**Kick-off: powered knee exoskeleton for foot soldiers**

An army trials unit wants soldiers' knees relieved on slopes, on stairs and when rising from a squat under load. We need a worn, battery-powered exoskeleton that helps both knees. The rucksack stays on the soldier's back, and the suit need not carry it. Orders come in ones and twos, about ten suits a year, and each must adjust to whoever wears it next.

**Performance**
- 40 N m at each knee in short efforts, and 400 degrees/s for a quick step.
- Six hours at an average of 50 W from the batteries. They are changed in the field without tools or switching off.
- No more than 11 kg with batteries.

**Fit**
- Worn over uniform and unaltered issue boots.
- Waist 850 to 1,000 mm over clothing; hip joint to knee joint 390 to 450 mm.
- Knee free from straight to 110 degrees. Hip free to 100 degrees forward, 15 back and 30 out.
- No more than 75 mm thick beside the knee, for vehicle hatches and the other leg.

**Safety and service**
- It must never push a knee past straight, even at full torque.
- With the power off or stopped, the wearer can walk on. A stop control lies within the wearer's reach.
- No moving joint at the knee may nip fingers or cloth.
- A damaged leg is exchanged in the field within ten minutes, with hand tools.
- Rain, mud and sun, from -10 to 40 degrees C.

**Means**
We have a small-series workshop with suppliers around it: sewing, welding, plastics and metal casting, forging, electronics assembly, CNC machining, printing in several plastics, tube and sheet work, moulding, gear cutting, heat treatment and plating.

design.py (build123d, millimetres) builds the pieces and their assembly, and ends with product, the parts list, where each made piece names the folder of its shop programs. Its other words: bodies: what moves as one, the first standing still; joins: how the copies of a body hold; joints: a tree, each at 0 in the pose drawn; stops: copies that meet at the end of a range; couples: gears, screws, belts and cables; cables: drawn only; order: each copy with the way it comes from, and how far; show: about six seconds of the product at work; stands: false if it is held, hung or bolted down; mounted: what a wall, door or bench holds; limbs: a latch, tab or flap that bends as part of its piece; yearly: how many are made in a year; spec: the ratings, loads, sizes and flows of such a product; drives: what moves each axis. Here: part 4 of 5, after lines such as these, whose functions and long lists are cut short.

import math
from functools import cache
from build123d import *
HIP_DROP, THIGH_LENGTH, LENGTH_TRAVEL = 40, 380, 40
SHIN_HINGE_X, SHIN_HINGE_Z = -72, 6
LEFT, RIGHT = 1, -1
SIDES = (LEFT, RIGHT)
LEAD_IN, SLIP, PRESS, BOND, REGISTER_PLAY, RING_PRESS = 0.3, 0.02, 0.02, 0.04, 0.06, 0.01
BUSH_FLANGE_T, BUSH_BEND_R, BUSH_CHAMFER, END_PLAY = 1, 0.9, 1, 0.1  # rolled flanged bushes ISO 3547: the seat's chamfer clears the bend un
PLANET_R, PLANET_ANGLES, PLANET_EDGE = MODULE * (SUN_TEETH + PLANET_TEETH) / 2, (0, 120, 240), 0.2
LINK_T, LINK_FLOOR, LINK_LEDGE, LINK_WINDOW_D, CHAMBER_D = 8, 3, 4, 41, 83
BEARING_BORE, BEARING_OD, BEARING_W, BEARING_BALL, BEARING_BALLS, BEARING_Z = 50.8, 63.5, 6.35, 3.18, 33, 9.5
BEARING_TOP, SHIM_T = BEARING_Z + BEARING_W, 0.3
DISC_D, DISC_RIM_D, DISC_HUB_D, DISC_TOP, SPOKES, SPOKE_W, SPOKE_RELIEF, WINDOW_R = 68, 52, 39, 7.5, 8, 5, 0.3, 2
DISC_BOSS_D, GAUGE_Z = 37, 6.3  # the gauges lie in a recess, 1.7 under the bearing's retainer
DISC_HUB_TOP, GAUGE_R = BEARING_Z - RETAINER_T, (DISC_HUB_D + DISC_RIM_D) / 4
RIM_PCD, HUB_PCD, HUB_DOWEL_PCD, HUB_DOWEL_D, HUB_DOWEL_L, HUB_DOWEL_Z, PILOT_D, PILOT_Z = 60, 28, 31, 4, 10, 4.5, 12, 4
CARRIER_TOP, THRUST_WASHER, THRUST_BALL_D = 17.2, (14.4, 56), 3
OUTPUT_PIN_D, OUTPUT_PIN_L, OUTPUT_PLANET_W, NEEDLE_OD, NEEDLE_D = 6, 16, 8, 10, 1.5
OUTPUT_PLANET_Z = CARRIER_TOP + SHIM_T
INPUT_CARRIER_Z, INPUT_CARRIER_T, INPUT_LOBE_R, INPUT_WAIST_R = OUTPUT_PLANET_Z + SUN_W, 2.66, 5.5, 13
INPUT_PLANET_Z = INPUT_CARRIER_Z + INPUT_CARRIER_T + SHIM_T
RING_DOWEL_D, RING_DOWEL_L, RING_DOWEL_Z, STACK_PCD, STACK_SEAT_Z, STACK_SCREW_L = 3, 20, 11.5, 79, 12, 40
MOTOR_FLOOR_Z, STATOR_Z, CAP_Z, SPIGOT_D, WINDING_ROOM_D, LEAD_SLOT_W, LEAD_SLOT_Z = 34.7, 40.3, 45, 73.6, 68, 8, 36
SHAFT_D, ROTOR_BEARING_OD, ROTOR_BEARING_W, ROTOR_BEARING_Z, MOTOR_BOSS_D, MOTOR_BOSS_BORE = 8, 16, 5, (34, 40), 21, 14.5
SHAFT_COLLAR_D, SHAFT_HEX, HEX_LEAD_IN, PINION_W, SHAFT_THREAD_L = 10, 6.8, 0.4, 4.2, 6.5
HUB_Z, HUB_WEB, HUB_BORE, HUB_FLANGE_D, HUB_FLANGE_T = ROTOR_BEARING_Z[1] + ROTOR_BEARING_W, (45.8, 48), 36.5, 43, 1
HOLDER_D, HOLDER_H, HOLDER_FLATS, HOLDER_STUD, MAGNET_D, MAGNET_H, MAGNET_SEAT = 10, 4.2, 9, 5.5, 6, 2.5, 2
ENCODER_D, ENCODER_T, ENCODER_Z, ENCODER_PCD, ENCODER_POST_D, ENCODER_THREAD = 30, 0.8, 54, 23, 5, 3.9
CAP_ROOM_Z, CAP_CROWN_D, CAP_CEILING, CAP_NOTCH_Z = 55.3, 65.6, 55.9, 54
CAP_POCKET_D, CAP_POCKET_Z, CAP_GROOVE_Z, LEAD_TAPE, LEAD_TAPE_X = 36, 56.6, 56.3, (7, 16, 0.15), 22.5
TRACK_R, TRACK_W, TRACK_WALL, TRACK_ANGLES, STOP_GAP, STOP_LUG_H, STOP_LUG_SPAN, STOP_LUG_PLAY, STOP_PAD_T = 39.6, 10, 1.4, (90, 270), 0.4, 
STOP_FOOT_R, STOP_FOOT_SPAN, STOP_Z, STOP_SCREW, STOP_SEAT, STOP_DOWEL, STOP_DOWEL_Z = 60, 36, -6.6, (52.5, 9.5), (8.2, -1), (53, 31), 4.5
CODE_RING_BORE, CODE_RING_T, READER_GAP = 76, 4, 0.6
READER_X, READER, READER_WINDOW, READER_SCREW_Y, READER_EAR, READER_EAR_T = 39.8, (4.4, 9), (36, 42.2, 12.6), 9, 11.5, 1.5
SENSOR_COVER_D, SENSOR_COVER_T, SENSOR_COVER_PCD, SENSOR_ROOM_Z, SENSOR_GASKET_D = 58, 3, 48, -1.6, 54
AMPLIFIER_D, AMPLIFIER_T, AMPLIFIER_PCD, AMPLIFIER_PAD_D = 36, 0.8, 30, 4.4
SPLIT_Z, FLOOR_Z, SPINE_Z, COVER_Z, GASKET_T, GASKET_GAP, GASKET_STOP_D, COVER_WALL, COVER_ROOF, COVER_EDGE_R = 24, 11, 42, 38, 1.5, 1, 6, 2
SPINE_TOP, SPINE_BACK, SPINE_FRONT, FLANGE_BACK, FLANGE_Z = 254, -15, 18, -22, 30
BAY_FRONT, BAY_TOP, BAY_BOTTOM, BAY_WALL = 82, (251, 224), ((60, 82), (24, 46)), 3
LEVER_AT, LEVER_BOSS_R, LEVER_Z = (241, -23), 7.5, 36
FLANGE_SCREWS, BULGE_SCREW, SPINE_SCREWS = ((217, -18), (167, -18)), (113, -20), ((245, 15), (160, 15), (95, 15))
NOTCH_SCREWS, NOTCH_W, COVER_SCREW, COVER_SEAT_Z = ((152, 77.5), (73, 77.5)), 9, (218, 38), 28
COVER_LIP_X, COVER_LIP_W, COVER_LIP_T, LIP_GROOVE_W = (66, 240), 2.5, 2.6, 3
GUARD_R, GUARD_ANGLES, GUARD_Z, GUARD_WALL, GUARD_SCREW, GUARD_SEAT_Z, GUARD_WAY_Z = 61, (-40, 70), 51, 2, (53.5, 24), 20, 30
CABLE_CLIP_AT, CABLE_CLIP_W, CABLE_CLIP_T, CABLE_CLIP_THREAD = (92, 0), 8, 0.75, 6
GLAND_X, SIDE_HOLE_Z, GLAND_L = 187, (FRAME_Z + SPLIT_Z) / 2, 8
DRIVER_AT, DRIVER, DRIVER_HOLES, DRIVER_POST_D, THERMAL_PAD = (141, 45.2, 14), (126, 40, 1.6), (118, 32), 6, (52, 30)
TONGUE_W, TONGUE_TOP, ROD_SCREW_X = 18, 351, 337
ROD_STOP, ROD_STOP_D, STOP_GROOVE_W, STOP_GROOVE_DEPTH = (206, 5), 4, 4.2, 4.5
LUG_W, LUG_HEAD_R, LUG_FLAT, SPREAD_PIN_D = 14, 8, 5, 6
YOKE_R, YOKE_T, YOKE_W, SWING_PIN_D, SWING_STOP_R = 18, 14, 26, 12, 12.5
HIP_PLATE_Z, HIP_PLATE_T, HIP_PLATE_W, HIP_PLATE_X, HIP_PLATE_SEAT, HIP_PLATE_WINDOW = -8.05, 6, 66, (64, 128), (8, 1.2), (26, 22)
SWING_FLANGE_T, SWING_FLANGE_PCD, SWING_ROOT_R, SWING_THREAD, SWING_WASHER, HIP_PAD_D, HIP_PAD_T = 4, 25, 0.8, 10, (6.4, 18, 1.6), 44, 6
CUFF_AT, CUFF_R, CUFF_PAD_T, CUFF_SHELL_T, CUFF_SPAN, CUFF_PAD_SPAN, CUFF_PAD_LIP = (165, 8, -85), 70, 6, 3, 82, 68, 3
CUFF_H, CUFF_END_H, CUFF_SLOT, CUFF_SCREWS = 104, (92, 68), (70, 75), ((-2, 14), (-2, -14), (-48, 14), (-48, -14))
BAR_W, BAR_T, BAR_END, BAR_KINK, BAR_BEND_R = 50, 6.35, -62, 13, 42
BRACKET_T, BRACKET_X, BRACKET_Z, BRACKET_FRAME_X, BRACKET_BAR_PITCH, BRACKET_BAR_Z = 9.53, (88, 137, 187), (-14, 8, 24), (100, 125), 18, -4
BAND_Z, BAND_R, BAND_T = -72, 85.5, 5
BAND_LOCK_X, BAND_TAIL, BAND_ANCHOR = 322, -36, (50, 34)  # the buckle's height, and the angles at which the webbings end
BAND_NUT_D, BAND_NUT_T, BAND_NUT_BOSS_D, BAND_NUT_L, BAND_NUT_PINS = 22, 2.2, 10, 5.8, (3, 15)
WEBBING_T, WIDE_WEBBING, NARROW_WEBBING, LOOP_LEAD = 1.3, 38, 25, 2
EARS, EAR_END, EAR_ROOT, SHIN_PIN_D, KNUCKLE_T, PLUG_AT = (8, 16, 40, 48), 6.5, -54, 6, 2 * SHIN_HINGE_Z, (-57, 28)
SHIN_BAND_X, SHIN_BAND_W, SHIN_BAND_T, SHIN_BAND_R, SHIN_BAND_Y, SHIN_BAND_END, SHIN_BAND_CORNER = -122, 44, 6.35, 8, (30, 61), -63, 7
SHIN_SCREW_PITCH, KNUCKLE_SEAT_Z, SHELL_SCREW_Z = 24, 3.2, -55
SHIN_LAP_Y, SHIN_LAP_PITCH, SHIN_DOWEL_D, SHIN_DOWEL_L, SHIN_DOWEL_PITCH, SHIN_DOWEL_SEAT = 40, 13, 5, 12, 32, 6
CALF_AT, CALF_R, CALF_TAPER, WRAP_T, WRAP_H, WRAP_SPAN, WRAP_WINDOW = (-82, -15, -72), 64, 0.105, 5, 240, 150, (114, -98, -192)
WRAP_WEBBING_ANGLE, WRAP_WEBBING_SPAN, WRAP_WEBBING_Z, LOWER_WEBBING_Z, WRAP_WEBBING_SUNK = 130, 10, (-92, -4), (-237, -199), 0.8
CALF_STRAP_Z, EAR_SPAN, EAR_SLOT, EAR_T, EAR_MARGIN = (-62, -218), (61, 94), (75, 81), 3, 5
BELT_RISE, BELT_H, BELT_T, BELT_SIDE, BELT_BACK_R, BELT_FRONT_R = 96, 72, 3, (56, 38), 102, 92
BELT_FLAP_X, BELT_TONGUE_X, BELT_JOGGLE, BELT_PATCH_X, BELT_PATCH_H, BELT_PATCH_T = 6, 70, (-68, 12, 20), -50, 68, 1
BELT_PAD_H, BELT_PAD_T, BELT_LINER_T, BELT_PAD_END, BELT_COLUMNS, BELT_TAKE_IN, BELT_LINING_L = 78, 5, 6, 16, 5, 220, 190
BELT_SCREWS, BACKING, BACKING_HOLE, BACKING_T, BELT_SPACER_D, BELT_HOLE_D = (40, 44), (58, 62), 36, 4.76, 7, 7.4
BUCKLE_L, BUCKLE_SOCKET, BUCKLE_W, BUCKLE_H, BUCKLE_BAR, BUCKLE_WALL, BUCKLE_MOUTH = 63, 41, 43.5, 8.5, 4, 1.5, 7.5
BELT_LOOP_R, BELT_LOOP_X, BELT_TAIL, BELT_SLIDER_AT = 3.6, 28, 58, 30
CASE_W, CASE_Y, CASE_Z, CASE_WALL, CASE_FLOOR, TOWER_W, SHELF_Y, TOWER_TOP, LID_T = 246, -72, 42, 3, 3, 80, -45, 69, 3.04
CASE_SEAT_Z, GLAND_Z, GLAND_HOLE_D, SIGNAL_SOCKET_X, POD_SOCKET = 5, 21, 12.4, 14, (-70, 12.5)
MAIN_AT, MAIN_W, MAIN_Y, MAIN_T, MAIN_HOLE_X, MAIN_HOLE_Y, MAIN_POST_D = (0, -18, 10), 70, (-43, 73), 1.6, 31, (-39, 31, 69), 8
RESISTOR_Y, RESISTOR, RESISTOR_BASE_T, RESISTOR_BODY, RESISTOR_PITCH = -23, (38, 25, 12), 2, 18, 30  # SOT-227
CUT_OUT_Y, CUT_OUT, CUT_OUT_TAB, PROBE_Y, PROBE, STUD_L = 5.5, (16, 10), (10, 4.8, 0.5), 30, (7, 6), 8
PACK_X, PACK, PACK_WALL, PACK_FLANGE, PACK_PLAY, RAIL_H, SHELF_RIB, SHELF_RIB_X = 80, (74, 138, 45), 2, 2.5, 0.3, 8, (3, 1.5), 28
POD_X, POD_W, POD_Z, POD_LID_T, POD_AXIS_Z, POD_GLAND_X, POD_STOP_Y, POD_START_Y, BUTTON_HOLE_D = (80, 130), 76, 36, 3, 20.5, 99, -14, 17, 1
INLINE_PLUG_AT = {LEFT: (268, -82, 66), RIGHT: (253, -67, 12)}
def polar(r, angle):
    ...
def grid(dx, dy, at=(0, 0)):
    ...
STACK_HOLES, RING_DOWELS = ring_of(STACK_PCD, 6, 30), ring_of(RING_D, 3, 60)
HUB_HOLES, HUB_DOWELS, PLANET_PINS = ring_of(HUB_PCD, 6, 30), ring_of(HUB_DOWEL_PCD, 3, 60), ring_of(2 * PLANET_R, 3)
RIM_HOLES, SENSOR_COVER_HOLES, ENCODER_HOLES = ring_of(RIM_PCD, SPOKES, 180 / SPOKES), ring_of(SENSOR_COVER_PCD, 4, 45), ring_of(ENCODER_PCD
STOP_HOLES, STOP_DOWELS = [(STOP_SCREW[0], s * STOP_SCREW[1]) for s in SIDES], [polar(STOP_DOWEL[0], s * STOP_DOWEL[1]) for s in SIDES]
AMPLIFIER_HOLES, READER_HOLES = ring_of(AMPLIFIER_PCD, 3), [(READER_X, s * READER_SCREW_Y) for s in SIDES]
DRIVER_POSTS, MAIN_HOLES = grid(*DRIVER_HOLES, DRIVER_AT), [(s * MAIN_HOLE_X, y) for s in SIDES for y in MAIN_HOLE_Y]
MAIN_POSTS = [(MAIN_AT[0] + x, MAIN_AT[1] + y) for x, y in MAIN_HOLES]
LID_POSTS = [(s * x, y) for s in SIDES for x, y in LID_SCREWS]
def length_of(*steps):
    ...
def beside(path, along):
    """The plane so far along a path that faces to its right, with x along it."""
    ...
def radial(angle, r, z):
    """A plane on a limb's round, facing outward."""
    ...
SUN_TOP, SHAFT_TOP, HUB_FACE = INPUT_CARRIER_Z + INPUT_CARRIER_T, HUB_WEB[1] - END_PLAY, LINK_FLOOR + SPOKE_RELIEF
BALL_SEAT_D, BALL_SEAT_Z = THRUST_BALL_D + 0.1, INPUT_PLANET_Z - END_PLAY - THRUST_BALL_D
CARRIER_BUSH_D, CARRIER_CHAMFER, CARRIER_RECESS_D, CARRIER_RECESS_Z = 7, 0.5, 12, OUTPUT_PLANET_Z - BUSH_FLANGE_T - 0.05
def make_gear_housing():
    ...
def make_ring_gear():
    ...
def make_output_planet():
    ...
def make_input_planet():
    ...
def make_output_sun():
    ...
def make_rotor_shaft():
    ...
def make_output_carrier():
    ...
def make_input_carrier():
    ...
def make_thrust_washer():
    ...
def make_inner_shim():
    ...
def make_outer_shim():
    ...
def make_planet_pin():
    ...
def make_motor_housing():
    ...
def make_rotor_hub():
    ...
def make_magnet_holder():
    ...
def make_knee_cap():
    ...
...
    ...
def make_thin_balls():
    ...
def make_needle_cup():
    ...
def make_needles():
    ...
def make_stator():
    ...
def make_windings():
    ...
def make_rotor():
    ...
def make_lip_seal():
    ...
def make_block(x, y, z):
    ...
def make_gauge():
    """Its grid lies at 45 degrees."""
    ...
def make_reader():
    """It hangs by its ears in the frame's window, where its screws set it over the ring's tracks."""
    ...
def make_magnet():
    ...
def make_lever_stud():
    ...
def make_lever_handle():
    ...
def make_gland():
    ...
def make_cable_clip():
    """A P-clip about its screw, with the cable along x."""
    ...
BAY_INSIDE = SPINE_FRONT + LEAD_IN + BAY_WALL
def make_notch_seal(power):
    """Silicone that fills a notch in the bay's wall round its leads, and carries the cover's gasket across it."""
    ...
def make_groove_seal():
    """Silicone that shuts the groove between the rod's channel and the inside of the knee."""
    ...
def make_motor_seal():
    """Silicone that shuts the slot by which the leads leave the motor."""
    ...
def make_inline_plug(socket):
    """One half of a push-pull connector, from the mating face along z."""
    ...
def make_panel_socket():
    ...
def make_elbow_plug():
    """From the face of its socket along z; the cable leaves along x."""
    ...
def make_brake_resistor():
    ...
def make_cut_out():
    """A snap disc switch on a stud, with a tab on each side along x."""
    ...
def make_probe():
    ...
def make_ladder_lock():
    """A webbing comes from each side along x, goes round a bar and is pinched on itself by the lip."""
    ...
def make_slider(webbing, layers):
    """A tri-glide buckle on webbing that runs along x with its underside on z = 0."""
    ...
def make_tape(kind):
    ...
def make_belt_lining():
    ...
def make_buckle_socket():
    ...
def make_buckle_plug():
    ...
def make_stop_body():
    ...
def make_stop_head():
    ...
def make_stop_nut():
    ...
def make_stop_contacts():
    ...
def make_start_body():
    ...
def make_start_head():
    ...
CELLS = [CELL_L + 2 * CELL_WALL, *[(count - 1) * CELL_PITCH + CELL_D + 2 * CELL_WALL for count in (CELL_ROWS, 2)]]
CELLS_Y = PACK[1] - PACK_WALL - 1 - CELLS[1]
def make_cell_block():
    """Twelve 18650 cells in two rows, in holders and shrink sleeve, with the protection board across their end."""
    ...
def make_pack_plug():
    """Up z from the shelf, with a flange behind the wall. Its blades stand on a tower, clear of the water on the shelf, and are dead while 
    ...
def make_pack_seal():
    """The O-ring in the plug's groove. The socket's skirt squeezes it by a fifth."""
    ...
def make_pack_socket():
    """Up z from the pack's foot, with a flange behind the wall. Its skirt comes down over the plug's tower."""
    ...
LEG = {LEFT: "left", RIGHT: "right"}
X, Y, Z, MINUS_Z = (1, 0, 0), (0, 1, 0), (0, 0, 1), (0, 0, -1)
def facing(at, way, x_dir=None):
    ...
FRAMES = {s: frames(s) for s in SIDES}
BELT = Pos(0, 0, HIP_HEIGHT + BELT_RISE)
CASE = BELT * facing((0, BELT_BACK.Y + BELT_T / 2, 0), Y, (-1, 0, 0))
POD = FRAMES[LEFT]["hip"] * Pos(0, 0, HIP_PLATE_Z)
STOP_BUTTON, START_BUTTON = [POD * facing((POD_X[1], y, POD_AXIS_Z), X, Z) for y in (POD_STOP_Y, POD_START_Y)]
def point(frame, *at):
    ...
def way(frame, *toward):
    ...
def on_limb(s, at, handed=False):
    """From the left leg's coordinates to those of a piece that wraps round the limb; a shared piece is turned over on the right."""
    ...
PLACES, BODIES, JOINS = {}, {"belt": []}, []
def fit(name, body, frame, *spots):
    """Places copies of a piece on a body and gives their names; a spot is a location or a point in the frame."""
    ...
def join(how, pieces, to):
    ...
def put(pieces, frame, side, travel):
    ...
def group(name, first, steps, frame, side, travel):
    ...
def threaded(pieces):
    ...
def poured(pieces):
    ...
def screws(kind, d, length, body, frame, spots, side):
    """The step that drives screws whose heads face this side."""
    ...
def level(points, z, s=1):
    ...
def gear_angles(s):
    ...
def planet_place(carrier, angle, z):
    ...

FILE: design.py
def gearbox(s, frame):
    n, at, link = LEG[s], FRAMES[s]["thigh"], FRAMES[s]["link"]
    thigh, out, mid = f"{n} thigh", f"{n} shin link", f"{n} input carrier"
    output, middle, _ = gear_angles(s)
    carrier, inner = fit("Output carrier", out, link), fit("Output bearing inner ring", out, link, (0, 0, BEARING_Z))
    outer, balls = [fit(f"Output bearing {part}", thigh, at, (0, 0, BEARING_Z)) for part in ("outer ring", "balls")]
    join("press", inner, carrier), join("press", outer, frame)
    steps = group(f"{n} output", carrier, [
        put(join("press", fit("Planet dowel", out, link, *level(PLANET_PINS, BEARING_Z)), carrier), at, Z, 20),
        put(join("press", fit("Bush 5", out, link, (0, 0, CARRIER_RECESS_Z)), carrier), at, Z, 20),
        put(join("press", fit("Dowel 4x10", out, link, *level(HUB_DOWELS, HUB_DOWEL_Z)), carrier), at, MINUS_Z, 15),
        put(fit("Inner shim", out, link, (0, 0, BEARING_TOP)), at, MINUS_Z, 20), put(inner + outer + balls, at, MINUS_Z, 20)], at, Z, 40)
    steps += [put(fit("Outer shim", thigh, at, (0, 0, BEARING_TOP)), at, Z, 15),
              put(fit("Output encoder reader", thigh, at), at, Z, 15), screws("pan", 2, 4, thigh, at, level(READER_HOLES, FLOOR_Z + READER_EAR_T), Z),
              put(fit("Gear housing", thigh, at), at, Z, 30), put(fit("Ring gear", thigh, at), at, Z, 30),
              put(join("press", fit("Ring dowel", thigh, at, *level(RING_DOWELS, RING_DOWEL_Z)), frame), at, Z, 30),
              put(fit("Planet shim", out, link, *level(PLANET_PINS, CARRIER_TOP)), at, Z, 30)]
    for k, angle in enumerate(PLANET_ANGLES, 1):
        body, place = f"{n} output planet {k}", at * planet_place(output, angle, OUTPUT_PLANET_Z)
        wheel = fit("Output planet", body, place)
        steps += group(body, wheel, [put(join("press", fit("Needle bearing cup", body, place), wheel) + fit("Needle bearing needles", out, place), at, Z, 12)], at, Z, 30)
    stage = at * Rot(0, 0, middle)
    plate = fit("Input carrier", mid, stage)
    pins = join("press", fit("Planet pin", mid, stage, *level(PLANET_PINS, INPUT_CARRIER_Z)), plate)
    sun = join("press", fit("Output sun", mid, stage), plate)
    ball = join("glue", fit("Thrust ball", mid, stage, (0, 0, BALL_SEAT_Z + THRUST_BALL_D / 2)), sun)
    steps += [put(fit("Thrust washer", out, link, (0, 0, OUTPUT_PLANET_Z + OUTPUT_PLANET_W + END_PLAY)), at, Z, 15),
              *group(mid, plate, [put(pins, at, Z, 10), put(sun, at, MINUS_Z, 10), put(ball, at, Z, 8)], at, Z, 30)]
    for k, angle in enumerate(PLANET_ANGLES, 1):
        body, place = f"{n} input planet {k}", at * planet_place(middle, angle, INPUT_PLANET_Z)
        wheel = fit("Input planet", body, place)
        rings = join("press", fit("Planet bearing outer ring", body, place), wheel) + join("glue", fit("Planet bearing inner ring", mid, place), pins[k - 1:k])
        steps += group(body, wheel, [put(rings, at, Z, 8)], at, Z, 20)
    return steps


def motor(s):
    n, at = LEG[s], FRAMES[s]["thigh"]
    thigh, body, spun = f"{n} thigh", f"{n} rotor", at * Rot(0, 0, gear_angles(s)[2])
    housing, shaft, hub, holder = fit("Motor housing", thigh, at), fit("Rotor shaft", body, spun), fit("Rotor hub", body, spun), fit("Magnet holder", body, spun, (0, 0, HUB_WEB[1]))
    bearings = [join("press", fit("Rotor bearing outer ring", thigh, at, (0, 0, z)), housing) + fit("Rotor bearing inner ring", body, spun, (0, 0, z)) for z in ROTOR_BEARING_Z]
    stator = join("glue", fit("Motor stator", thigh, at, (0, 0, STATOR_Z)), housing) + fit("Motor windings", thigh, at, (0, 0, STATOR_Z))
    steps = group(f"{n} motor", housing, [
        put(bearings[0], at, MINUS_Z, 12), put(shaft, at, MINUS_Z, 25), put(fit("Rotor spacer", body, spun), at, Z, 15), put(bearings[1], at, Z, 15),
        *group(body, hub, [put(join("glue", fit("Motor rotor", body, spun, (0, 0, STATOR_Z)), hub), at, MINUS_Z, 20)], at, Z, 25),
        put(holder, at, Z, 15), put(join("glue", fit("Encoder magnet", body, spun, (0, 0, HUB_WEB[1] + HOLDER_H - MAGNET_SEAT)), holder), at, Z, 10), put(stator, at, Z, 25)], at, Z, 30)
    cap = fit("Knee cap", thigh, at)
    # The encoder's parts face the cap, so that its lead runs out in the cap's groove, under a tape and 2.8 clear of the rotor.
    steps += group(f"{n} cap", cap, [
        put(fit("Encoder board", thigh, at, (0, 0, ENCODER_Z - ENCODER_T)), at, MINUS_Z, 15),
        screws("pan", 2, 4, thigh, at, level(ENCODER_HOLES, ENCODER_Z - ENCODER_T), MINUS_Z),
        put(join("glue", fit("Lead tape", thigh, at, (LEAD_TAPE_X, 0, CAP_CEILING - LEAD_TAPE[2])), cap), at, MINUS_Z, 15)], at, Z, 20)
    return [*steps, screws("cap", 3, STACK_SCREW_L, thigh, at, level(STACK_HOLES, STACK_SEAT_Z), MINUS_Z), poured(join("glue", fit("Motor seal", thigh, at), housing))]

def output_side(s, frame):
    n, at, link = LEG[s], FRAMES[s]["thigh"], FRAMES[s]["link"]
    thigh, out = f"{n} thigh", f"{n} shin link"
    flexure, block, arm = fit("Torque disc", out, link), fit("Stop block", thigh, at), fit(f"Shin link {n}", out, link)
    # The gauges read shear on the middle of four spokes, where these don't bend. Every other one is turned a quarter round,
    # so that torque stretches two and shortens two: 0.9 mV/V at peak torque.
    gauges = fit("Strain gauge", out, link, *[Rot(0, 0, 180 / SPOKES + 90 * k) * Pos(GAUGE_R, 0, GAUGE_Z) * Rot(0, 0, 90 * k) for k in range(4)])
    ends = [Rot(0, 0, end) * Pos(TRACK_R, 0, TRACK_FLOOR) * Rot(0, 0, 180 * (k % 2 == 0)) for k, end in enumerate(TRACK_ENDS)]
    straight, bent = (ends[::2], ends[1::2])[::s]
    pads = join("glue", fit("Straight pad", thigh, at, *straight) + fit("Stop pad", thigh, at, *bent), block)
    return [put(fit("Bearing retainer", out, link, (0, 0, DISC_HUB_TOP)), at, MINUS_Z, 15),
            *group(f"{n} torque sensor", flexure, [put(join("glue", gauges, flexure), at, Z, 8)], at, MINUS_Z, 15),
            screws("sunk", 4, 12, out, link, level(HUB_HOLES, HUB_FACE), MINUS_Z),
            put(fit("Amplifier board", out, link, facing((0, 0, LINK_FLOOR), MINUS_Z, X)), at, MINUS_Z, 15),
            screws("pan", 2, 4, out, link, level(AMPLIFIER_HOLES, LINK_FLOOR - AMPLIFIER_T), MINUS_Z),
            *group(out, arm, [put(join("glue", fit("Output encoder ring", out, link), arm), at, Z, 10), put(join("glue", fit("Lip seal", out, link), arm), at, Z, 10),
                              screws("button", 4, 8, out, link, level([PLUG_AT], LINK_T, s), Z)], at, MINUS_Z, 15),
            screws("sunk", 4, 8, out, link, level(RIM_HOLES, 0), MINUS_Z),
            put(join("press", fit("Dowel 4x10", thigh, at, *level(STOP_DOWELS, STOP_DOWEL_Z)), frame), at, MINUS_Z, 15),
            *group(f"{n} stop", block, [put(pads, at, Z, 8)], at, MINUS_Z, 20),
            screws("button", 4, 16, thigh, at, level(STOP_HOLES, STOP_SEAT[1]), MINUS_Z),
            *group(f"{n} sensor cover", fit("Sensor cover", out, link), [put(fit("Sensor gasket", out, link, (0, 0, -GASKET_GAP)), at, Z, 8)], at, MINUS_Z, 15),
            screws("sunk", 3, 6, out, link, level(SENSOR_COVER_HOLES, -SENSOR_COVER_T), MINUS_Z)]


def housing(s, frame):
    n, at = LEG[s], FRAMES[s]["thigh"]
    thigh, x, y = f"{n} thigh", DRIVER_AT[0], s * DRIVER_AT[1]
    lever, turn = at * Pos(LEVER_AT[0], s * LEVER_AT[1], LEVER_Z) * Rot(0, 0, 180), Rot(0, 0, 90 - 90 * s)
    return [put(join("press", fit("Dowel 4x12", thigh, at, *level([ROD_STOP], SPLIT_Z - 12, s)), frame), at, Z, 20),
            put(fit("Cable gland", thigh, at, facing((GLAND_X, s * FLANGE_BACK, SIDE_HOLE_Z), (0, -s, 0), X)), at, (0, -s, 0), 15),
            put(join("glue", fit("Thermal pad", thigh, at, (x, y, FLOOR_Z)), frame), at, Z, 20),
            put(fit("Driver board", thigh, at, (x, y, DRIVER_AT[2])), at, Z, 20),
            screws("button", 3, 6, thigh, at, level(DRIVER_POSTS, DRIVER_AT[2] + DRIVER[2], s), Z),
            poured(join("glue", fit("Groove seal", thigh, at), frame)),
            put(fit(f"Guard {n}", thigh, at), at, Z, 50),
            screws("button", 3, 10, thigh, at, level(GUARD_HOLE, GUARD_SEAT_Z, s), Z),
            *[poured(join("glue", fit(name, thigh, at, (0, s * (CHANNEL_HALF + BAY_INSIDE) / 2, 0)), frame)) for name in ("Lead seal", "Power seal")],
            put(fit(f"Rod {n}", f"{n} rod", at), at, Z, 20),
            put(fit("Cable clip", thigh, at, Pos(*CABLE_CLIP_AT, ROD_FLOOR) * turn), at, Z, 20),
            screws("button", 3, 6, thigh, at, level([CABLE_CLIP_AT], ROD_FLOOR + 2 * CABLE_CLIP_T), Z),
            put(fit("Clamp jaw", thigh, at, Pos(LEVER_AT[0], s * LEVER_AT[1]) * turn), at, Z, 20),
            put(fit(f"Spine cover {n}", thigh, at), at, Z, 30),
            screws("button", 3, 12, thigh, at, level(FLANGE_SCREWS, FLANGE_Z, s) + level([BULGE_SCREW], BULGE_SEAT_Z, s), Z),
            screws("button", 3, 20, thigh, at, level(SPINE_SCREWS, SPINE_SEAT_Z, s), MINUS_Z),
            put(fit("Lever stud", f"{n} lever", lever) + fit("Lever handle", f"{n} lever", lever), at, Z, 25),
            put(fit("Cover gasket", thigh, at, (0, 0, SPLIT_Z) if s == LEFT else facing((0, 0, SPLIT_Z + GASKET_T), MINUS_Z, X)), at, Z, 30),
            put(fit("Gasket spacer", thigh, at, *level(COVER_HOLES, SPLIT_Z, s)), at, Z, 10),
            {"put": fit(f"Thigh cover {n}", thigh, at), "turn": {"at": point(at, 0, s * (SPINE_FRONT - COVER_LIP_W / 2), COVER_Z), "axis": way(at, s, 0, 0), "angle": 4},
             "path": [way(at, 0, s * 4, 0), way(at, 0, 0, 30)]},
            screws("button", 3, 10, thigh, at, level(COVER_HOLES, COVER_SEAT_Z, s), Z)]


def strap_steps(kind, name, body, at, holder, side):
    """Webbing through both slots, with the tri-glide on this side of the limb and tape under the other fold."""
    radius, _, _, lock, width = STRAPS[kind]
    at = at * Rot(90 - 90 * side, 0, 0)
    webbing = join("sew", fit(name, body, at), holder)
    slider = fit(f"Slider {width}", body, at, radial(lock, radius, 0).location)
    tape = join("sew", fit(f"{name} tape", body, at), webbing)
    return [put(join("sew", slider, webbing), at, (*polar(1, lock), 0), 20), threaded(webbing), put(tape, at, Z, width + 5)]


def cuff(s):
    n, at = LEG[s], FRAMES[s]["thigh"]
    thigh, limb, front = f"{n} thigh", at * on_limb(s, CUFF_AT), (0, s, 0)
    shell = fit("Cuff shell", thigh, limb)
    steps = [put(fit("Cuff bar", thigh, limb), limb, (*polar(1, -25), 0), 30)]
    steps += [screws("sunk", 4, 8, thigh, limb, [(*polar(CUFF_SHELL_R, a), z) for b, z in CUFF_SCREWS if b == a], (*polar(-1, a), 0)) for a in sorted({a for a, _ in CUFF_SCREWS})]
    steps += [put(join("glue", fit("Cuff pad", thigh, limb), shell), limb, (-1, 0, 0), 60), *strap_steps("cuff", "Cuff strap", thigh, limb, shell, -1),
              put(fit("Cuff bracket", thigh, at, facing((0, s * (BAY_FRONT + BRACKET_T / 2) + BRACKET_T / 2, 0), (0, -1, 0), X)), at, front, 20),
              screws("button", 6, 25, thigh, at, [(x, s * (BAY_FRONT + BRACKET_T), z) for x, z in BAR_HOLES], front),
              put(fit("Lock nut M6", thigh, at, *[facing((x, s * (BAY_FRONT - BAR_T), z), (0, -s, 0), Z) for x, z in BAR_HOLES]), at, (0, -s, 0), 12)]
    return [*group(f"{n} cuff", shell, steps, at, front, 20), screws("button", 6, 20, thigh, at, [(x, s * (BAY_FRONT + BRACKET_T), z) for x, z in BRACKET_HOLES], front)]


def pinned(s, name, body, frame, x, front, z, grip):
    """A hinge pin from the front, and its clip."""
    at = frame * facing((x, s * front, z), (0, -s, 0), Z)
    pin = fit(name, body, at)
    return [put(pin, at, MINUS_Z, grip + 8), put(join("snap", fit("E-clip", body, at, (0, 0, grip + END_PLAY)), pin), at, (-1, 0, 0), 10)]


def bushed(name, body, frame, owner, seats):
    return [put(join("press", fit(name, body, frame, facing(at, side)), owner), frame, side, 12) for at, side in seats]


def shin(s):
    n, at = LEG[s], FRAMES[s]["shin"]
    body, limb, front = f"{n} shin", at * on_limb(s, CALF_AT, True), (0, s, 0)
    shell, knuckle = fit(f"Shin shell {n}", body, limb), fit(f"Shin knuckle {n}", body, at)
    nuts = join("glue", fit("Nut plate", body, limb, facing((SHELL_SEAT, s * NUT_SEAT.origin.Y, NUT_SEAT.origin.Z), X, Z)), shell)
    wrap = join("glue", fit("Calf wrap", body, limb), shell)
    webbing = [copy for name in ("Wrap webbing", "Lower wrap webbing") for copy in join("sew", fit(name, body, limb, Rot(0, 0, s * WRAP_WEBBING_ANGLE)), wrap)]
    steps = [put(nuts, limb, (-1, 0, 0), 20), *group(f"{n} wrap", wrap, [put(webbing, limb, (*polar(1, s * WRAP_WEBBING_ANGLE), 0), 10)], limb, Z, WRAP_H + 10)]
    for kind, z, side in zip(("upper", "lower"), CALF_STRAP_Z, (-s, -s)):
        steps += strap_steps(kind, f"{kind.capitalize()} calf strap", body, limb * Pos(0, 0, z), shell, side)
    steps += [*group(f"{n} knuckle", knuckle, [
        *bushed("Shin bush", body, at, knuckle, [((SHIN_HINGE_X, s * y, SHIN_HINGE_Z), (0, s * side, 0)) for y, side in zip(KNUCKLE_Y, (-1, 1))]),
        put(join("press", fit("Dowel 5x12", body, at, *level(SHIN_DOWELS, KNUCKLE_SEAT_Z + SHIN_DOWEL_SEAT - SHIN_DOWEL_L, s)), knuckle), at, MINUS_Z, 12),
        put(fit("Shin band", body, at, on_limb(s, (SHIN_BAND_X, *CALF_AT[1:]))), at, MINUS_Z, 20),
        screws("sunk", 5, 12, body, at, level(KNUCKLE_HOLES, SHIN_BAND_Z, s), MINUS_Z)], at, front, 40),
        screws("button", 5, 16, body, at, [(x, s * (SHIN_BAND_Y[1] + SHIN_BAND_T), z) for x, z in SHELL_SCREWS], front)]
    return [*group(body, shell, steps, at, (-1, 0, 0), 30), *pinned(s, "Shin pin", f"{n} shin link", FRAMES[s]["link"], SHIN_HINGE_X, EARS[3], SHIN_HINGE_Z, EARS[3] - EARS[0])]


def upper_leg(s):
    n, at, lug_at, yoke_at = LEG[s], *[FRAMES[s][k] for k in ("thigh", "lug", "yoke")]
    rod, limb = f"{n} rod", at * on_limb(s, (0, 0, BAND_Z), True)
    band, lug, yoke = fit(f"Thigh band {n}", rod, limb), fit("Hip lug", rod, lug_at), fit("Hip yoke", f"{n} yoke", yoke_at)
    webbings = join("sew", fit(f"Band webbing {n}", rod, limb) + fit("Band anchor", rod, limb, Pos(0, 0, BAND_LOCK_X) * Rot(90 - 90 * s, 0, 0)), band)
    lock = fit("Band slider", rod, limb, radial(0, BAND_R + BAND_T, BAND_LOCK_X).location)
    join("sew", webbings, lock)
    plate = join("glue", fit("Band plate", rod, limb, Rot(0, 0, s * BAND_HOLE_ANGLE)), band)
    dowels = join("press", fit("Dowel 4x10", rod, at, *level(LAP_DOWELS, ROD_FLOOR)), lug)
    return [*group(f"{n} lug", lug, [*bushed("Bush 6", rod, lug_at, lug, [((0, side * LUG_W / 2, 0), (0, side, 0)) for side in SIDES]), put(dowels, at, Z, 15)], at, MINUS_Z, 15),
            *group(f"{n} band", band, [put(plate, at, Z, 30), put(lock, limb, X, 15), threaded(webbings),
                                       put(fit("Band nut", rod, at, (ROD_SCREW_X, 0, ROD_FLOOR - BAND_NUT_L)), at, MINUS_Z, 15)], at, MINUS_Z, 8),
            screws("button", 6, 20, rod, at, [(ROD_SCREW_X, 0, ROD_ROOF)], Z),
            *group(f"{n} yoke", yoke, bushed("Bush 12", f"{n} yoke", yoke_at, yoke, [((0, 0, side * YOKE_T / 2), (0, 0, side)) for side in SIDES]), yoke_at, X, 25),
            *pinned(s, "Spread pin", f"{n} yoke", yoke_at, -HIP_DROP, YOKE_W / 2, 0, YOKE_W)]


def leg(s):
    n, hip, top = LEG[s], FRAMES[s]["hip"], HIP_PLATE_Z - HIP_PLATE_T + SWING_PIN_TOP
    frame = fit(f"Thigh frame {n}", f"{n} thigh", FRAMES[s]["thigh"])
    steps = [*gearbox(s, frame), *motor(s), *output_side(s, frame), *housing(s, frame), *upper_leg(s), *cuff(s), *shin(s)]
    return [*group(f"{n} leg", frame, steps, hip, Z, 20),
            put(fit("Swing washer", "belt", hip, (0, 0, top)), hip, Z, 10), screws("button", 6, 10, "belt", hip, [(0, 0, top + SWING_WASHER[2])], Z)]


def waist():
    belt, low = fit("Belt", "belt", BELT), HIP_PLATE_Z - HIP_PLATE_T
    buckle = BELT * facing((BUCKLE_SOCKET - BUCKLE_L / 2, BELT_FRONT.Y - BELT_T / 2, 0), (0, -1, 0), X)
    halves = fit("Buckle plug", "belt", buckle) + fit("Buckle socket", "belt", buckle)
    straps = join("sew", fit("Belt strap", "belt", BELT, Pos(), Rot(0, 180, 0)), belt)
    join("sew", straps, halves)
    pad = join("glue", fit("Belt pad", "belt", BELT), belt)
    patch = join("sew", fit("Belt patch", "belt", BELT, facing(((BELT_PATCH_X + BELT_TONGUE_X) / 2, BELT_FRONT.Y + BELT_T / 2 + BELT_PATCH_T, 0), Y, X)), belt)
    lining = join("sew", fit("Belt lining", "belt", BELT), belt)
    keeper = BELT * beside(BELT_STRAP_PATH, length_of(*BELT_STRAP_PATH[2]) - BELT_TAIL + BELT_SLIDER_AT).offset(-WEBBING_T / 2).location
    steps = [{"put": belt}, put(lining, BELT, Z, BELT_H + 5), put(patch, BELT, Z, BELT_H + 5), put(pad, BELT, Z, BELT_PAD_H + 5), put(halves, buckle, Z, 20),
             put(join("sew", fit("Belt slider", "belt", keeper), straps), keeper, Z, 15), threaded(straps)]
    for seat in BELT_SEATS:  # the screws clamp through spacers, not through the fabric
        steps.append(put(fit("Belt spacer", "belt", BELT * seat.location, *level(grid(*BELT_SCREWS), -BELT_T / 2)), BELT * seat.location, Z, 8))
    for s, seat in zip(SIDES, BELT_SEATS):
        hip = FRAMES[s]["hip"]
        plate, pin = fit("Hip plate", "belt", hip), fit("Swing pin", "belt", hip, (0, 0, low))
        pivot = [put(join("press", fit("Dowel 4x10", "belt", hip, (*SWING_STOPS[SIDES.index(s)], low)), plate), hip, Z, 12),
                 put(pin, hip, MINUS_Z, 25), screws("sunk", 4, 10, "belt", hip, level(SWING_HOLES, low - SWING_FLANGE_T), MINUS_Z),
                 put(join("glue", fit("Hip pad", "belt", hip, (0, 0, low - SWING_FLANGE_T - HIP_PAD_T)), pin), hip, MINUS_Z, 15)]
        steps += [put(fit("Backing plate", "belt", BELT, seat.offset(-BELT_T / 2 - BACKING_T).location), hip, MINUS_Z, 20),
                  *group(f"{LEG[s]} hip plate", plate, pivot, hip, Z, 20),
                  screws("button", 4, 12, "belt", hip, level(HIP_PLATE_HOLES, HIP_PLATE_Z - HIP_PLATE_SEAT[1]), Z)]
    return [*steps, put(fit("Backing plate", "belt", BELT, BELT_SEATS[-1].offset(-BELT_T / 2 - BACKING_T).location), CASE, MINUS_Z, 20),
            put(join("glue", fit("Belt liner", "belt", BELT), pad), BELT, Z, BELT_PAD_H + 5)]


def through_wall(name, at, travel):
    """A gland or socket from outside, and its nut."""
    return [put(fit(name, "belt", at), at, Z, 15), put(fit("Gland nut", "belt", at, facing((0, 0, -CASE_WALL), MINUS_Z, X)), at, MINUS_Z, travel)]


def pod():
    """The controls, where the wearer's left hand falls on them."""
    case = fit("Pod case", "belt", POD)
    return [*group("pod", case, [put(join("press", fit("Insert M3", "belt", POD, *level(POD_POSTS, POD_Z + GASKET_GAP)), case), POD, Z, 10)], POD, Z, 20),
            screws("button", 4, 8, "belt", POD, level(POD_HOLES, CASE_WALL), Z),
            *through_wall("Cable gland", POD * facing((POD_GLAND_X, -POD_W / 2, POD_AXIS_Z), (0, -1, 0), X), 5.5),
            put(fit("Stop button body", "belt", STOP_BUTTON) + fit("Stop button head", "stop button", STOP_BUTTON), STOP_BUTTON, Z, 15),
            put(fit("Stop button nut", "belt", STOP_BUTTON, (0, 0, STOP_PANEL - CASE_WALL)), STOP_BUTTON, MINUS_Z, 12), put(fit("Stop button contacts", "belt", STOP_BUTTON), STOP_BUTTON, MINUS_Z, 10),
            put(fit("Start button body", "belt", START_BUTTON) + fit("Start button head", "start button", START_BUTTON), START_BUTTON, Z, 40),
            put(fit("Start button nut", "belt", START_BUTTON, facing((0, 0, -CASE_WALL), MINUS_Z, X)), START_BUTTON, MINUS_Z, 32),
            put(fit("Pod gasket", "belt", POD, (0, 0, POD_Z)), POD, Z, 15), put(fit("Pod lid", "belt", POD, (0, 0, POD_Z + GASKET_GAP)), POD, Z, 15),
            screws("button", 3, 8, "belt", POD, level(POD_POSTS, POD_Z + GASKET_GAP + POD_LID_T), Z)]


def controller():
    case, down = fit("Controller case", "belt", CASE), (0, -1, 0)
    sockets = [(kind, CASE * facing((x, CASE_Y, z), down, (math.copysign(1, x), 0, 0))) for kind, (x, z) in (("Pod", POD_SOCKET), *[("Signal", (s * SIGNAL_SOCKET_X, GLAND_Z)) for s in SIDES])]
    steps = [put(join("press", fit("Insert M3", "belt", CASE, *level(MAIN_POSTS, MAIN_AT[2]), *level(LID_POSTS, LID_Z)), case), CASE, Z, 40)]
    for s in SIDES:
        shelf = CASE * facing((s * PACK_X, SHELF_Y, GLAND_Z), Y, X)
        steps += [*through_wall("Cable gland", CASE * facing((s * CASE_W / 2, SIDE_GLAND_Y, GLAND_Z), (s, 0, 0), Z), 5.5),
                  put(join("glue", fit("Pack plug", "belt", shelf), case) + fit("Pack seal", "belt", shelf), CASE, down, 15)]
    for kind, at in sockets:
        steps += through_wall(f"{kind} socket", at, 9.5)
    brake = [put(fit("Heat sink", "belt", CASE, (0, 0, LID_Z + LID_T)), CASE, Z, 10),
             *[put(fit(name, "belt", CASE, facing((0, y, LID_Z), MINUS_Z, X)), CASE, MINUS_Z, STUD_L + 5) for name, y in (("Thermal cut-out", CUT_OUT_Y), ("Sink thermistor", PROBE_Y))],
             put(fit("Brake resistor", "belt", CASE, facing((0, RESISTOR_Y, LID_Z), MINUS_Z, Y)), CASE, MINUS_Z, 10),
             screws("button", 4, 10, "belt", CASE, level(RESISTOR_HOLES, LID_Z - RESISTOR_BASE_T), MINUS_Z)]
    steps = [*group("controller", case, steps, CASE, Z, 20), screws("button", 4, 12, "belt", CASE, level(CASE_HOLES, CASE_SEAT_Z), Z),
             {"put": fit("Main board", "belt", CASE, MAIN_AT), "path": [way(CASE, 0, 0, 1.5), way(CASE, 0, 2, 0), way(CASE, 0, 0, 40)]},
             screws("button", 3, 6, "belt", CASE, level(MAIN_POSTS, MAIN_AT[2] + MAIN_T), Z),
             put(fit("Controller gasket", "belt", CASE, (0, 0, CASE_Z)), CASE, Z, 15), *group("lid", fit("Controller lid", "belt", CASE, (0, 0, LID_Z)), brake, CASE, Z, 20),
             screws("button", 3, 8, "belt", CASE, level(LID_POSTS, LID_Z + LID_T), Z),
             *[put(fit(f"{kind} plug", "belt", at, (0, 0, SOCKET_FLANGE[1])), at, Z, 12) for kind, at in sockets]]
    for s in SIDES:
        body, at = f"{LEG[s]} pack", CASE * Pos(-s * PACK_X, PACK_Y, PACK_Z)
        shell = fit("Pack case", body, at)
        cells = join("glue", fit("Cell block", body, at), shell)
        steps += group(body, shell, [put(join("glue", fit("Pack socket", body, at, facing((0, 0, GLAND_Z - PACK_Z), Y, X)), shell), at, Y, 12), put(cells, at, Z, 50),
                                     put(join("glue", fit("Cell pad", body, at, (0, CELLS_Y + CELLS[1] / 2, PACK_WALL + CELLS[2])), cells), at, Z, 10),
                                     put(join("glue", fit("Pack lid", body, at, (0, 0, PACK[2])), shell), at, Z, 10)], at, Y, PACK[1] + 10)
    return steps


def inline_plug(s):
    """The power cable's connector hangs upright behind the thigh."""
    x, y, z = INLINE_PLUG_AT[s]
    return Pos(point(FRAMES[s]["thigh"], x, s * y, z))


ORDER = [*waist(), *leg(LEFT), *leg(RIGHT), *controller(), *pod()]
ORDER += [put(fit("In-line socket", f"{LEG[s]} connector", inline_plug(s)) + fit("In-line plug", f"{LEG[s]} connector", inline_plug(s), Rot(180, 0, 0)), Pos(), (s, 0, 0), 30) for s in SIDES]

if __name__ == "__main__":
    assembly = Compound(children=[
        *[place * make_thigh_frame_left() for place in PLACES["Thigh frame left"]],  # Thigh frame left
        *[place * make_thigh_frame_right() for place in PLACES["Thigh frame right"]],  # Thigh frame right
        *[place * make_spine_cover_left() for place in PLACES["Spine cover left"]],  # Spine cover left
        *[place * make_spine_cover_right() for place in PLACES["Spine cover right"]],  # Spine cover right
        *[place * make_shin_link_left() for place in PLACES["Shin link left"]],  # Shin link left
        *[place * make_shin_link_right() for place in PLACES["Shin link right"]],  # Shin link right
        *[place * make_shin_knuckle_left() for place in PLACES["Shin knuckle left"]],  # Shin knuckle left
        *[place * make_shin_knuckle_right() for place in PLACES["Shin knuckle right"]],  # Shin knuckle right
        *[place * make_rod_left() for place in PLACES["Rod left"]],  # Rod left
        *[place * make_rod_right() for place in PLACES["Rod right"]],  # Rod right
        *[place * make_hip_plate() for place in PLACES["Hip plate"]],  # Hip plate
        *[place * make_hip_yoke() for place in PLACES["Hip yoke"]],  # Hip yoke
        *[place * make_clamp_jaw() for place in PLACES["Clamp jaw"]],  # Clamp jaw
        *[place * make_cuff_bracket() for place in PLACES["Cuff bracket"]],  # Cuff bracket
        *[place * make_hip_lug() for place in PLACES["Hip lug"]],  # Hip lug
        *[place * make_output_carrier() for place in PLACES["Output carrier"]],  # Output carrier
        *[place * make_torque_disc() for place in PLACES["Torque disc"]],  # Torque disc
        *[place * make_gear_housing() for place in PLACES["Gear housing"]],  # Gear housing
        *[place * make_motor_housing() for place in PLACES["Motor housing"]],  # Motor housing
        *[place * make_knee_cap() for place in PLACES["Knee cap"]],  # Knee cap
        *[place * make_cuff_bar() for place in PLACES["Cuff bar"]],  # Cuff bar
        *[place * make_heat_sink() for place in PLACES["Heat sink"]],  # Heat sink
        *[place * make_backing_plate() for place in PLACES["Backing plate"]],  # Backing plate
        *[place * make_shin_band() for place in PLACES["Shin band"]],  # Shin band
        *[place * make_rotor_hub() for place in PLACES["Rotor hub"]],  # Rotor hub

        *[place * make_output_planet() for place in PLACES["Output planet"]],  # Output planet
        *[place * make_input_planet() for place in PLACES["Input planet"]],  # Input planet
        *[place * make_output_sun() for place in PLACES["Output sun"]],  # Output sun
        *[place * make_rotor_shaft() for place in PLACES["Rotor shaft"]],  # Rotor shaft
        *[place * make_ring_gear() for place in PLACES["Ring gear"]],  # Ring gear
        *[place * make_input_carrier() for place in PLACES["Input carrier"]],  # Input carrier
        *[place * make_stop_block() for place in PLACES["Stop block"]],  # Stop block
        *[place * make_planet_pin() for place in PLACES["Planet pin"]],  # Planet pin
        *[place * make_spread_pin() for place in PLACES["Spread pin"]],  # Spread pin
        *[place * make_shin_pin() for place in PLACES["Shin pin"]],  # Shin pin
        *[place * make_band_nut() for place in PLACES["Band nut"]],  # Band nut
        *[place * make_magnet_holder() for place in PLACES["Magnet holder"]],  # Magnet holder
        *[place * make_bearing_retainer() for place in PLACES["Bearing retainer"]],  # Bearing retainer
        *[place * make_thrust_washer() for place in PLACES["Thrust washer"]],  # Thrust washer
        *[place * make_inner_shim() for place in PLACES["Inner shim"]],  # Inner shim
        *[place * make_outer_shim() for place in PLACES["Outer shim"]],  # Outer shim
        *[place * make_swing_pin() for place in PLACES["Swing pin"]],  # Swing pin
        *[place * make_straight_pad() for place in PLACES["Straight pad"]],  # Straight pad
        *[place * make_nut_plate() for place in PLACES["Nut plate"]],  # Nut plate
        *[place * make_thigh_cover_left() for place in PLACES["Thigh cover left"]],  # Thigh cover left
        *[place * make_thigh_cover_right() for place in PLACES["Thigh cover right"]],  # Thigh cover right
        *[place * make_guard_left() for place in PLACES["Guard left"]],  # Guard left
        *[place * make_guard_right() for place in PLACES["Guard right"]],  # Guard right
        *[place * make_shin_shell_left() for place in PLACES["Shin shell left"]],  # Shin shell left
        *[place * make_shin_shell_right() for place in PLACES["Shin shell right"]],  # Shin shell right
        *[place * make_sensor_cover() for place in PLACES["Sensor cover"]],  # Sensor cover
        *[place * make_controller_case() for place in PLACES["Controller case"]],  # Controller case
        *[place * make_controller_lid() for place in PLACES["Controller lid"]],  # Controller lid
        *[place * make_pod_case() for place in PLACES["Pod case"]],  # Pod case
        *[place * make_pod_lid() for place in PLACES["Pod lid"]],  # Pod lid
        *[place * make_pack_case() for place in PLACES["Pack case"]],  # Pack case
        *[place * make_pack_lid() for place in PLACES["Pack lid"]],  # Pack lid
        *[place * make_cuff_shell() for place in PLACES["Cuff shell"]],  # Cuff shell
        *[place * make_band_plate() for place in PLACES["Band plate"]],  # Band plate
        *[place * make_stop_pad() for place in PLACES["Stop pad"]],  # Stop pad
        *[place * make_cover_gasket() for place in PLACES["Cover gasket"]],  # Cover gasket
        *[place * make_controller_gasket() for place in PLACES["Controller gasket"]],  # Controller gasket
        *[place * make_pod_gasket() for place in PLACES["Pod gasket"]],  # Pod gasket
        *[place * make_sensor_gasket() for place in PLACES["Sensor gasket"]],  # Sensor gasket
        *[place * make_cuff_pad() for place in PLACES["Cuff pad"]],  # Cuff pad
        *[place * make_calf_wrap() for place in PLACES["Calf wrap"]],  # Calf wrap
        *[place * make_belt_pad() for place in PLACES["Belt pad"]],  # Belt pad
        *[place * make_belt_liner() for place in PLACES["Belt liner"]],  # Belt liner
        *[place * make_hip_pad() for place in PLACES["Hip pad"]],  # Hip pad
        *[place * make_cell_pad() for place in PLACES["Cell pad"]],  # Cell pad
        *[place * make_thigh_band_left() for place in PLACES["Thigh band left"]],  # Thigh band left
        *[place * make_thigh_band_right() for place in PLACES["Thigh band right"]],  # Thigh band right
        *[place * make_band_webbing_left() for place in PLACES["Band webbing left"]],  # Band webbing left
        *[place * make_band_webbing_right() for place in PLACES["Band webbing right"]],  # Band webbing right
        *[place * make_band_anchor() for place in PLACES["Band anchor"]],  # Band anchor
        *[place * make_wrap_webbing() for place in PLACES["Wrap webbing"]],  # Wrap webbing
        *[place * make_lower_wrap_webbing() for place in PLACES["Lower wrap webbing"]],  # Lower wrap webbing
        *[place * make_cuff_strap() for place in PLACES["Cuff strap"]],  # Cuff strap
        *[place * make_upper_calf_strap() for place in PLACES["Upper calf strap"]],  # Upper calf strap
        *[place * make_lower_calf_strap() for place in PLACES["Lower calf strap"]],  # Lower calf strap
        *[place * make_belt() for place in PLACES["Belt"]],  # Belt
        *[place * make_belt_strap() for place in PLACES["Belt strap"]],  # Belt strap
        *[place * make_driver_board() for place in PLACES["Driver board"]],  # Driver board
        *[place * make_main_board() for place in PLACES["Main board"]],  # Main board
        *[place * make_encoder_board() for place in PLACES["Encoder board"]],  # Encoder board
        *[place * make_amplifier_board() for place in PLACES["Amplifier board"]],  # Amplifier board
        *[place * make_stator() for place in PLACES["Motor stator"]],  # Motor stator
        *[place * make_windings() for place in PLACES["Motor windings"]],  # Motor windings
        *[place * make_rotor() for place in PLACES["Motor rotor"]],  # Motor rotor
        *[place * make_thin_ring(True) for place in PLACES["Output bearing outer ring"]],  # Output bearing outer ring
        *[place * make_thin_ring(False) for place in PLACES["Output bearing inner ring"]],  # Output bearing inner ring
        *[place * make_thin_balls() for place in PLACES["Output bearing balls"]],  # Output bearing balls
        *[place * make_needle_cup() for place in PLACES["Needle bearing cup"]],  # Needle bearing cup
        *[place * make_needles() for place in PLACES["Needle bearing needles"]],  # Needle bearing needles
        *[place * make_ball_bearing(688, True) for place in PLACES["Rotor bearing outer ring"]],  # Rotor bearing outer ring
        *[place * make_ball_bearing(688, False) for place in PLACES["Rotor bearing inner ring"]],  # Rotor bearing inner ring
        *[place * make_ball_bearing(684, True) for place in PLACES["Planet bearing outer ring"]],  # Planet bearing outer ring
        *[place * make_ball_bearing(684, False) for place in PLACES["Planet bearing inner ring"]],  # Planet bearing inner ring
        *[place * make_dowel(OUTPUT_PIN_D, OUTPUT_PIN_L) for place in PLACES["Planet dowel"]],  # Planet dowel
        *[place * make_dowel(RING_DOWEL_D, RING_DOWEL_L) for place in PLACES["Ring dowel"]],  # Ring dowel
        *[place * make_dowel(4, 12) for place in PLACES["Dowel 4x12"]],  # Dowel 4x12
        *[place * make_dowel(4, 10) for place in PLACES["Dowel 4x10"]],  # Dowel 4x10
        *[place * make_dowel(SHIN_DOWEL_D, SHIN_DOWEL_L) for place in PLACES["Dowel 5x12"]],  # Dowel 5x12
        *[place * make_ring(*SWING_WASHER[:2], 0, SWING_WASHER[2]) for place in PLACES["Swing washer"]],  # Swing washer
        *[place * make_ring(OUTPUT_PIN_D + 0.1, 12, 0, SHIM_T) for place in PLACES["Planet shim"]],  # Planet shim
        *[place * make_ring(SHAFT_D + 0.1, SHAFT_COLLAR_D, ROTOR_BEARING_Z[0] + ROTOR_BEARING_W, ROTOR_BEARING_Z[1]) for place in PLACES["Rotor spacer"]],  # Rotor spacer
        *[place * make_ball() for place in PLACES["Thrust ball"]],  # Thrust ball
        *[place * make_bush("Bush 5") for place in PLACES["Bush 5"]],  # Bush 5
        *[place * make_bush("Bush 6") for place in PLACES["Bush 6"]],  # Bush 6
        *[place * make_bush("Bush 12") for place in PLACES["Bush 12"]],  # Bush 12
        *[place * make_bush("Shin bush") for place in PLACES["Shin bush"]],  # Shin bush
        *[place * make_ring(4.3, BELT_SPACER_D, 0, BELT_T) for place in PLACES["Belt spacer"]],  # Belt spacer
        *[place * make_ring(3.1, GASKET_STOP_D, 0, GASKET_GAP) for place in PLACES["Gasket spacer"]],  # Gasket spacer
        *[place * make_lip_seal() for place in PLACES["Lip seal"]],  # Lip seal
        *[place * make_magnet() for place in PLACES["Encoder magnet"]],  # Encoder magnet
        *[place * make_ring(CODE_RING_BORE, CHAMBER_D - BOND, LINK_LEDGE, LINK_LEDGE + CODE_RING_T) for place in PLACES["Output encoder ring"]],  # Output encoder ring
        *[place * make_reader() for place in PLACES["Output encoder reader"]],  # Output encoder reader
        *[place * make_gauge() for place in PLACES["Strain gauge"]],  # Strain gauge
        *[place * make_block(*LEAD_TAPE) for place in PLACES["Lead tape"]],  # Lead tape
        *[place * make_block(*THERMAL_PAD, DRIVER_AT[2] - FLOOR_Z) for place in PLACES["Thermal pad"]],  # Thermal pad
        *[place * make_lever_stud() for place in PLACES["Lever stud"]],  # Lever stud
        *[place * make_lever_handle() for place in PLACES["Lever handle"]],  # Lever handle
        *[place * make_nut(6, 10, 5.2, 1.8) for place in PLACES["Lock nut M6"]],  # Lock nut M6
        *[place * make_e_clip() for place in PLACES["E-clip"]],  # E-clip
        *[place * make_insert(3, 5) for place in PLACES["Insert M3"]],  # Insert M3
        *[place * make_gland() for place in PLACES["Cable gland"]],  # Cable gland
        *[place * make_cable_clip() for place in PLACES["Cable clip"]],  # Cable clip
        *[place * make_notch_seal(False) for place in PLACES["Lead seal"]],  # Lead seal
        *[place * make_notch_seal(True) for place in PLACES["Power seal"]],  # Power seal
        *[place * make_groove_seal() for place in PLACES["Groove seal"]],  # Groove seal
        *[place * make_motor_seal() for place in PLACES["Motor seal"]],  # Motor seal
        *[place * make_nut(12, 15, 2.8) for place in PLACES["Gland nut"]],  # Gland nut
        *[place * make_inline_plug(True) for place in PLACES["In-line socket"]],  # In-line socket
        *[place * make_inline_plug(False) for place in PLACES["In-line plug"]],  # In-line plug
        *[place * make_panel_socket() for place in PLACES["Signal socket"]],  # Signal socket
        *[place * make_elbow_plug() for place in PLACES["Signal plug"]],  # Signal plug
        *[place * make_panel_socket() for place in PLACES["Pod socket"]],  # Pod socket
        *[place * make_elbow_plug() for place in PLACES["Pod plug"]],  # Pod plug
        *[place * make_ladder_lock() for place in PLACES["Band slider"]],  # Band slider
        *[place * make_slider(NARROW_WEBBING, 2) for place in PLACES["Slider 25"]],  # Slider 25
        *[place * make_slider(WIDE_WEBBING, 2) for place in PLACES["Slider 38"]],  # Slider 38
        *[place * make_slider(WIDE_WEBBING, 1) for place in PLACES["Belt slider"]],  # Belt slider
        *[place * make_block(BELT_TONGUE_X - BELT_PATCH_X, BELT_PATCH_H, BELT_PATCH_T) for place in PLACES["Belt patch"]],  # Belt patch
        *[place * make_belt_lining() for place in PLACES["Belt lining"]],  # Belt lining
        *[place * make_tape("cuff") for place in PLACES["Cuff strap tape"]],  # Cuff strap tape
        *[place * make_tape("upper") for place in PLACES["Upper calf strap tape"]],  # Upper calf strap tape
        *[place * make_tape("lower") for place in PLACES["Lower calf strap tape"]],  # Lower calf strap tape
        *[place * make_buckle_socket() for place in PLACES["Buckle socket"]],  # Buckle socket
        *[place * make_buckle_plug() for place in PLACES["Buckle plug"]],  # Buckle plug
        *[place * make_stop_body() for place in PLACES["Stop button body"]],  # Stop button body
        *[place * make_stop_head() for place in PLACES["Stop button head"]],  # Stop button head
        *[place * make_stop_nut() for place in PLACES["Stop button nut"]],  # Stop button nut
        *[place * make_stop_contacts() for place in PLACES["Stop button contacts"]],  # Stop button contacts
        *[place * make_start_body() for place in PLACES["Start button body"]],  # Start button body
        *[place * make_start_head() for place in PLACES["Start button head"]],  # Start button head
        *[place * make_nut(16, *START_NUT) for place in PLACES["Start button nut"]],  # Start button nut
        *[place * make_brake_resistor() for place in PLACES["Brake resistor"]],  # Brake resistor
        *[place * make_cut_out() for place in PLACES["Thermal cut-out"]],  # Thermal cut-out
        *[place * make_probe() for place in PLACES["Sink thermistor"]],  # Sink thermistor
        *[place * make_cell_block() for place in PLACES["Cell block"]],  # Cell block
        *[place * make_pack_plug() for place in PLACES["Pack plug"]],  # Pack plug
        *[place * make_pack_seal() for place in PLACES["Pack seal"]],  # Pack seal
        *[place * make_pack_socket() for place in PLACES["Pack socket"]],  # Pack socket
        *[place * make_screw("pan", 2, 4) for place in PLACES["Pan screw M2x4"]],  # Pan screw M2x4
        *[place * make_screw("cap", 3, 40) for place in PLACES["Cap screw M3x40"]],  # Cap screw M3x40
        *[place * make_screw("button", 3, 6) for place in PLACES["Button screw M3x6"]],  # Button screw M3x6
        *[place * make_screw("button", 3, 8) for place in PLACES["Button screw M3x8"]],  # Button screw M3x8
        *[place * make_screw("button", 3, 10) for place in PLACES["Button screw M3x10"]],  # Button screw M3x10
        *[place * make_screw("button", 3, 12) for place in PLACES["Button screw M3x12"]],  # Button screw M3x12
        *[place * make_screw("button", 3, 20) for place in PLACES["Button screw M3x20"]],  # Button screw M3x20
        *[place * make_screw("button", 4, 8) for place in PLACES["Button screw M4x8"]],  # Button screw M4x8
        *[place * make_screw("button", 4, 10) for place in PLACES["Button screw M4x10"]],  # Button screw M4x10
        *[place * make_screw("button", 4, 12) for place in PLACES["Button screw M4x12"]],  # Button screw M4x12
        *[place * make_screw("button", 4, 16) for place in PLACES["Button screw M4x16"]],  # Button screw M4x16
        *[place * make_screw("button", 5, 16) for place in PLACES["Button screw M5x16"]],  # Button screw M5x16
        *[place * make_screw("button", 6, 10) for place in PLACES["Button screw M6x10"]],  # Button screw M6x10
        *[place * make_screw("button", 6, 20) for place in PLACES["Button screw M6x20"]],  # Button screw M6x20
        *[place * make_screw("button", 6, 25) for place in PLACES["Button screw M6x25"]],  # Button screw M6x25
        *[place * make_screw("sunk", 3, 6) for place in PLACES["Sunk screw M3x6"]],  # Sunk screw M3x6
        *[place * make_screw("sunk", 4, 8) for place in PLACES["Sunk screw M4x8"]],  # Sunk screw M4x8
        *[place * make_screw("sunk", 4, 10) for place in PLACES["Sunk screw M4x10"]],  # Sunk screw M4x10
        *[place * make_screw("sunk", 4, 12) for place in PLACES["Sunk screw M4x12"]],  # Sunk screw M4x12
        *[place * make_screw("sunk", 5, 12) for place in PLACES["Sunk screw M5x12"]],  # Sunk screw M5x12
    ])

# ---- Joints
JOINTS, COUPLES, STOPS, LIMBS = [], [], [], []


def joint(name, on, moves, frame, at, axis, span=None, drawn=0, kind="hinge", **more):
    JOINTS.append({"name": name, "type": kind, "on": on, "moves": moves, "at": point(frame, *at), "axis": way(frame, *axis), **({"range": [v - drawn for v in span]} if span else {}), **more})


def stops(name, *pairs):
    span = next(j["range"] for j in JOINTS if j["name"] == name)
    STOPS.extend({"joint": name, "at": end, "between": list(pair)} for end, pair in zip(span, pairs * 2))


def copy_on(name, body, k=0):
    return [c for c in BODIES[body] if c.rpartition("-")[0] == name][k]
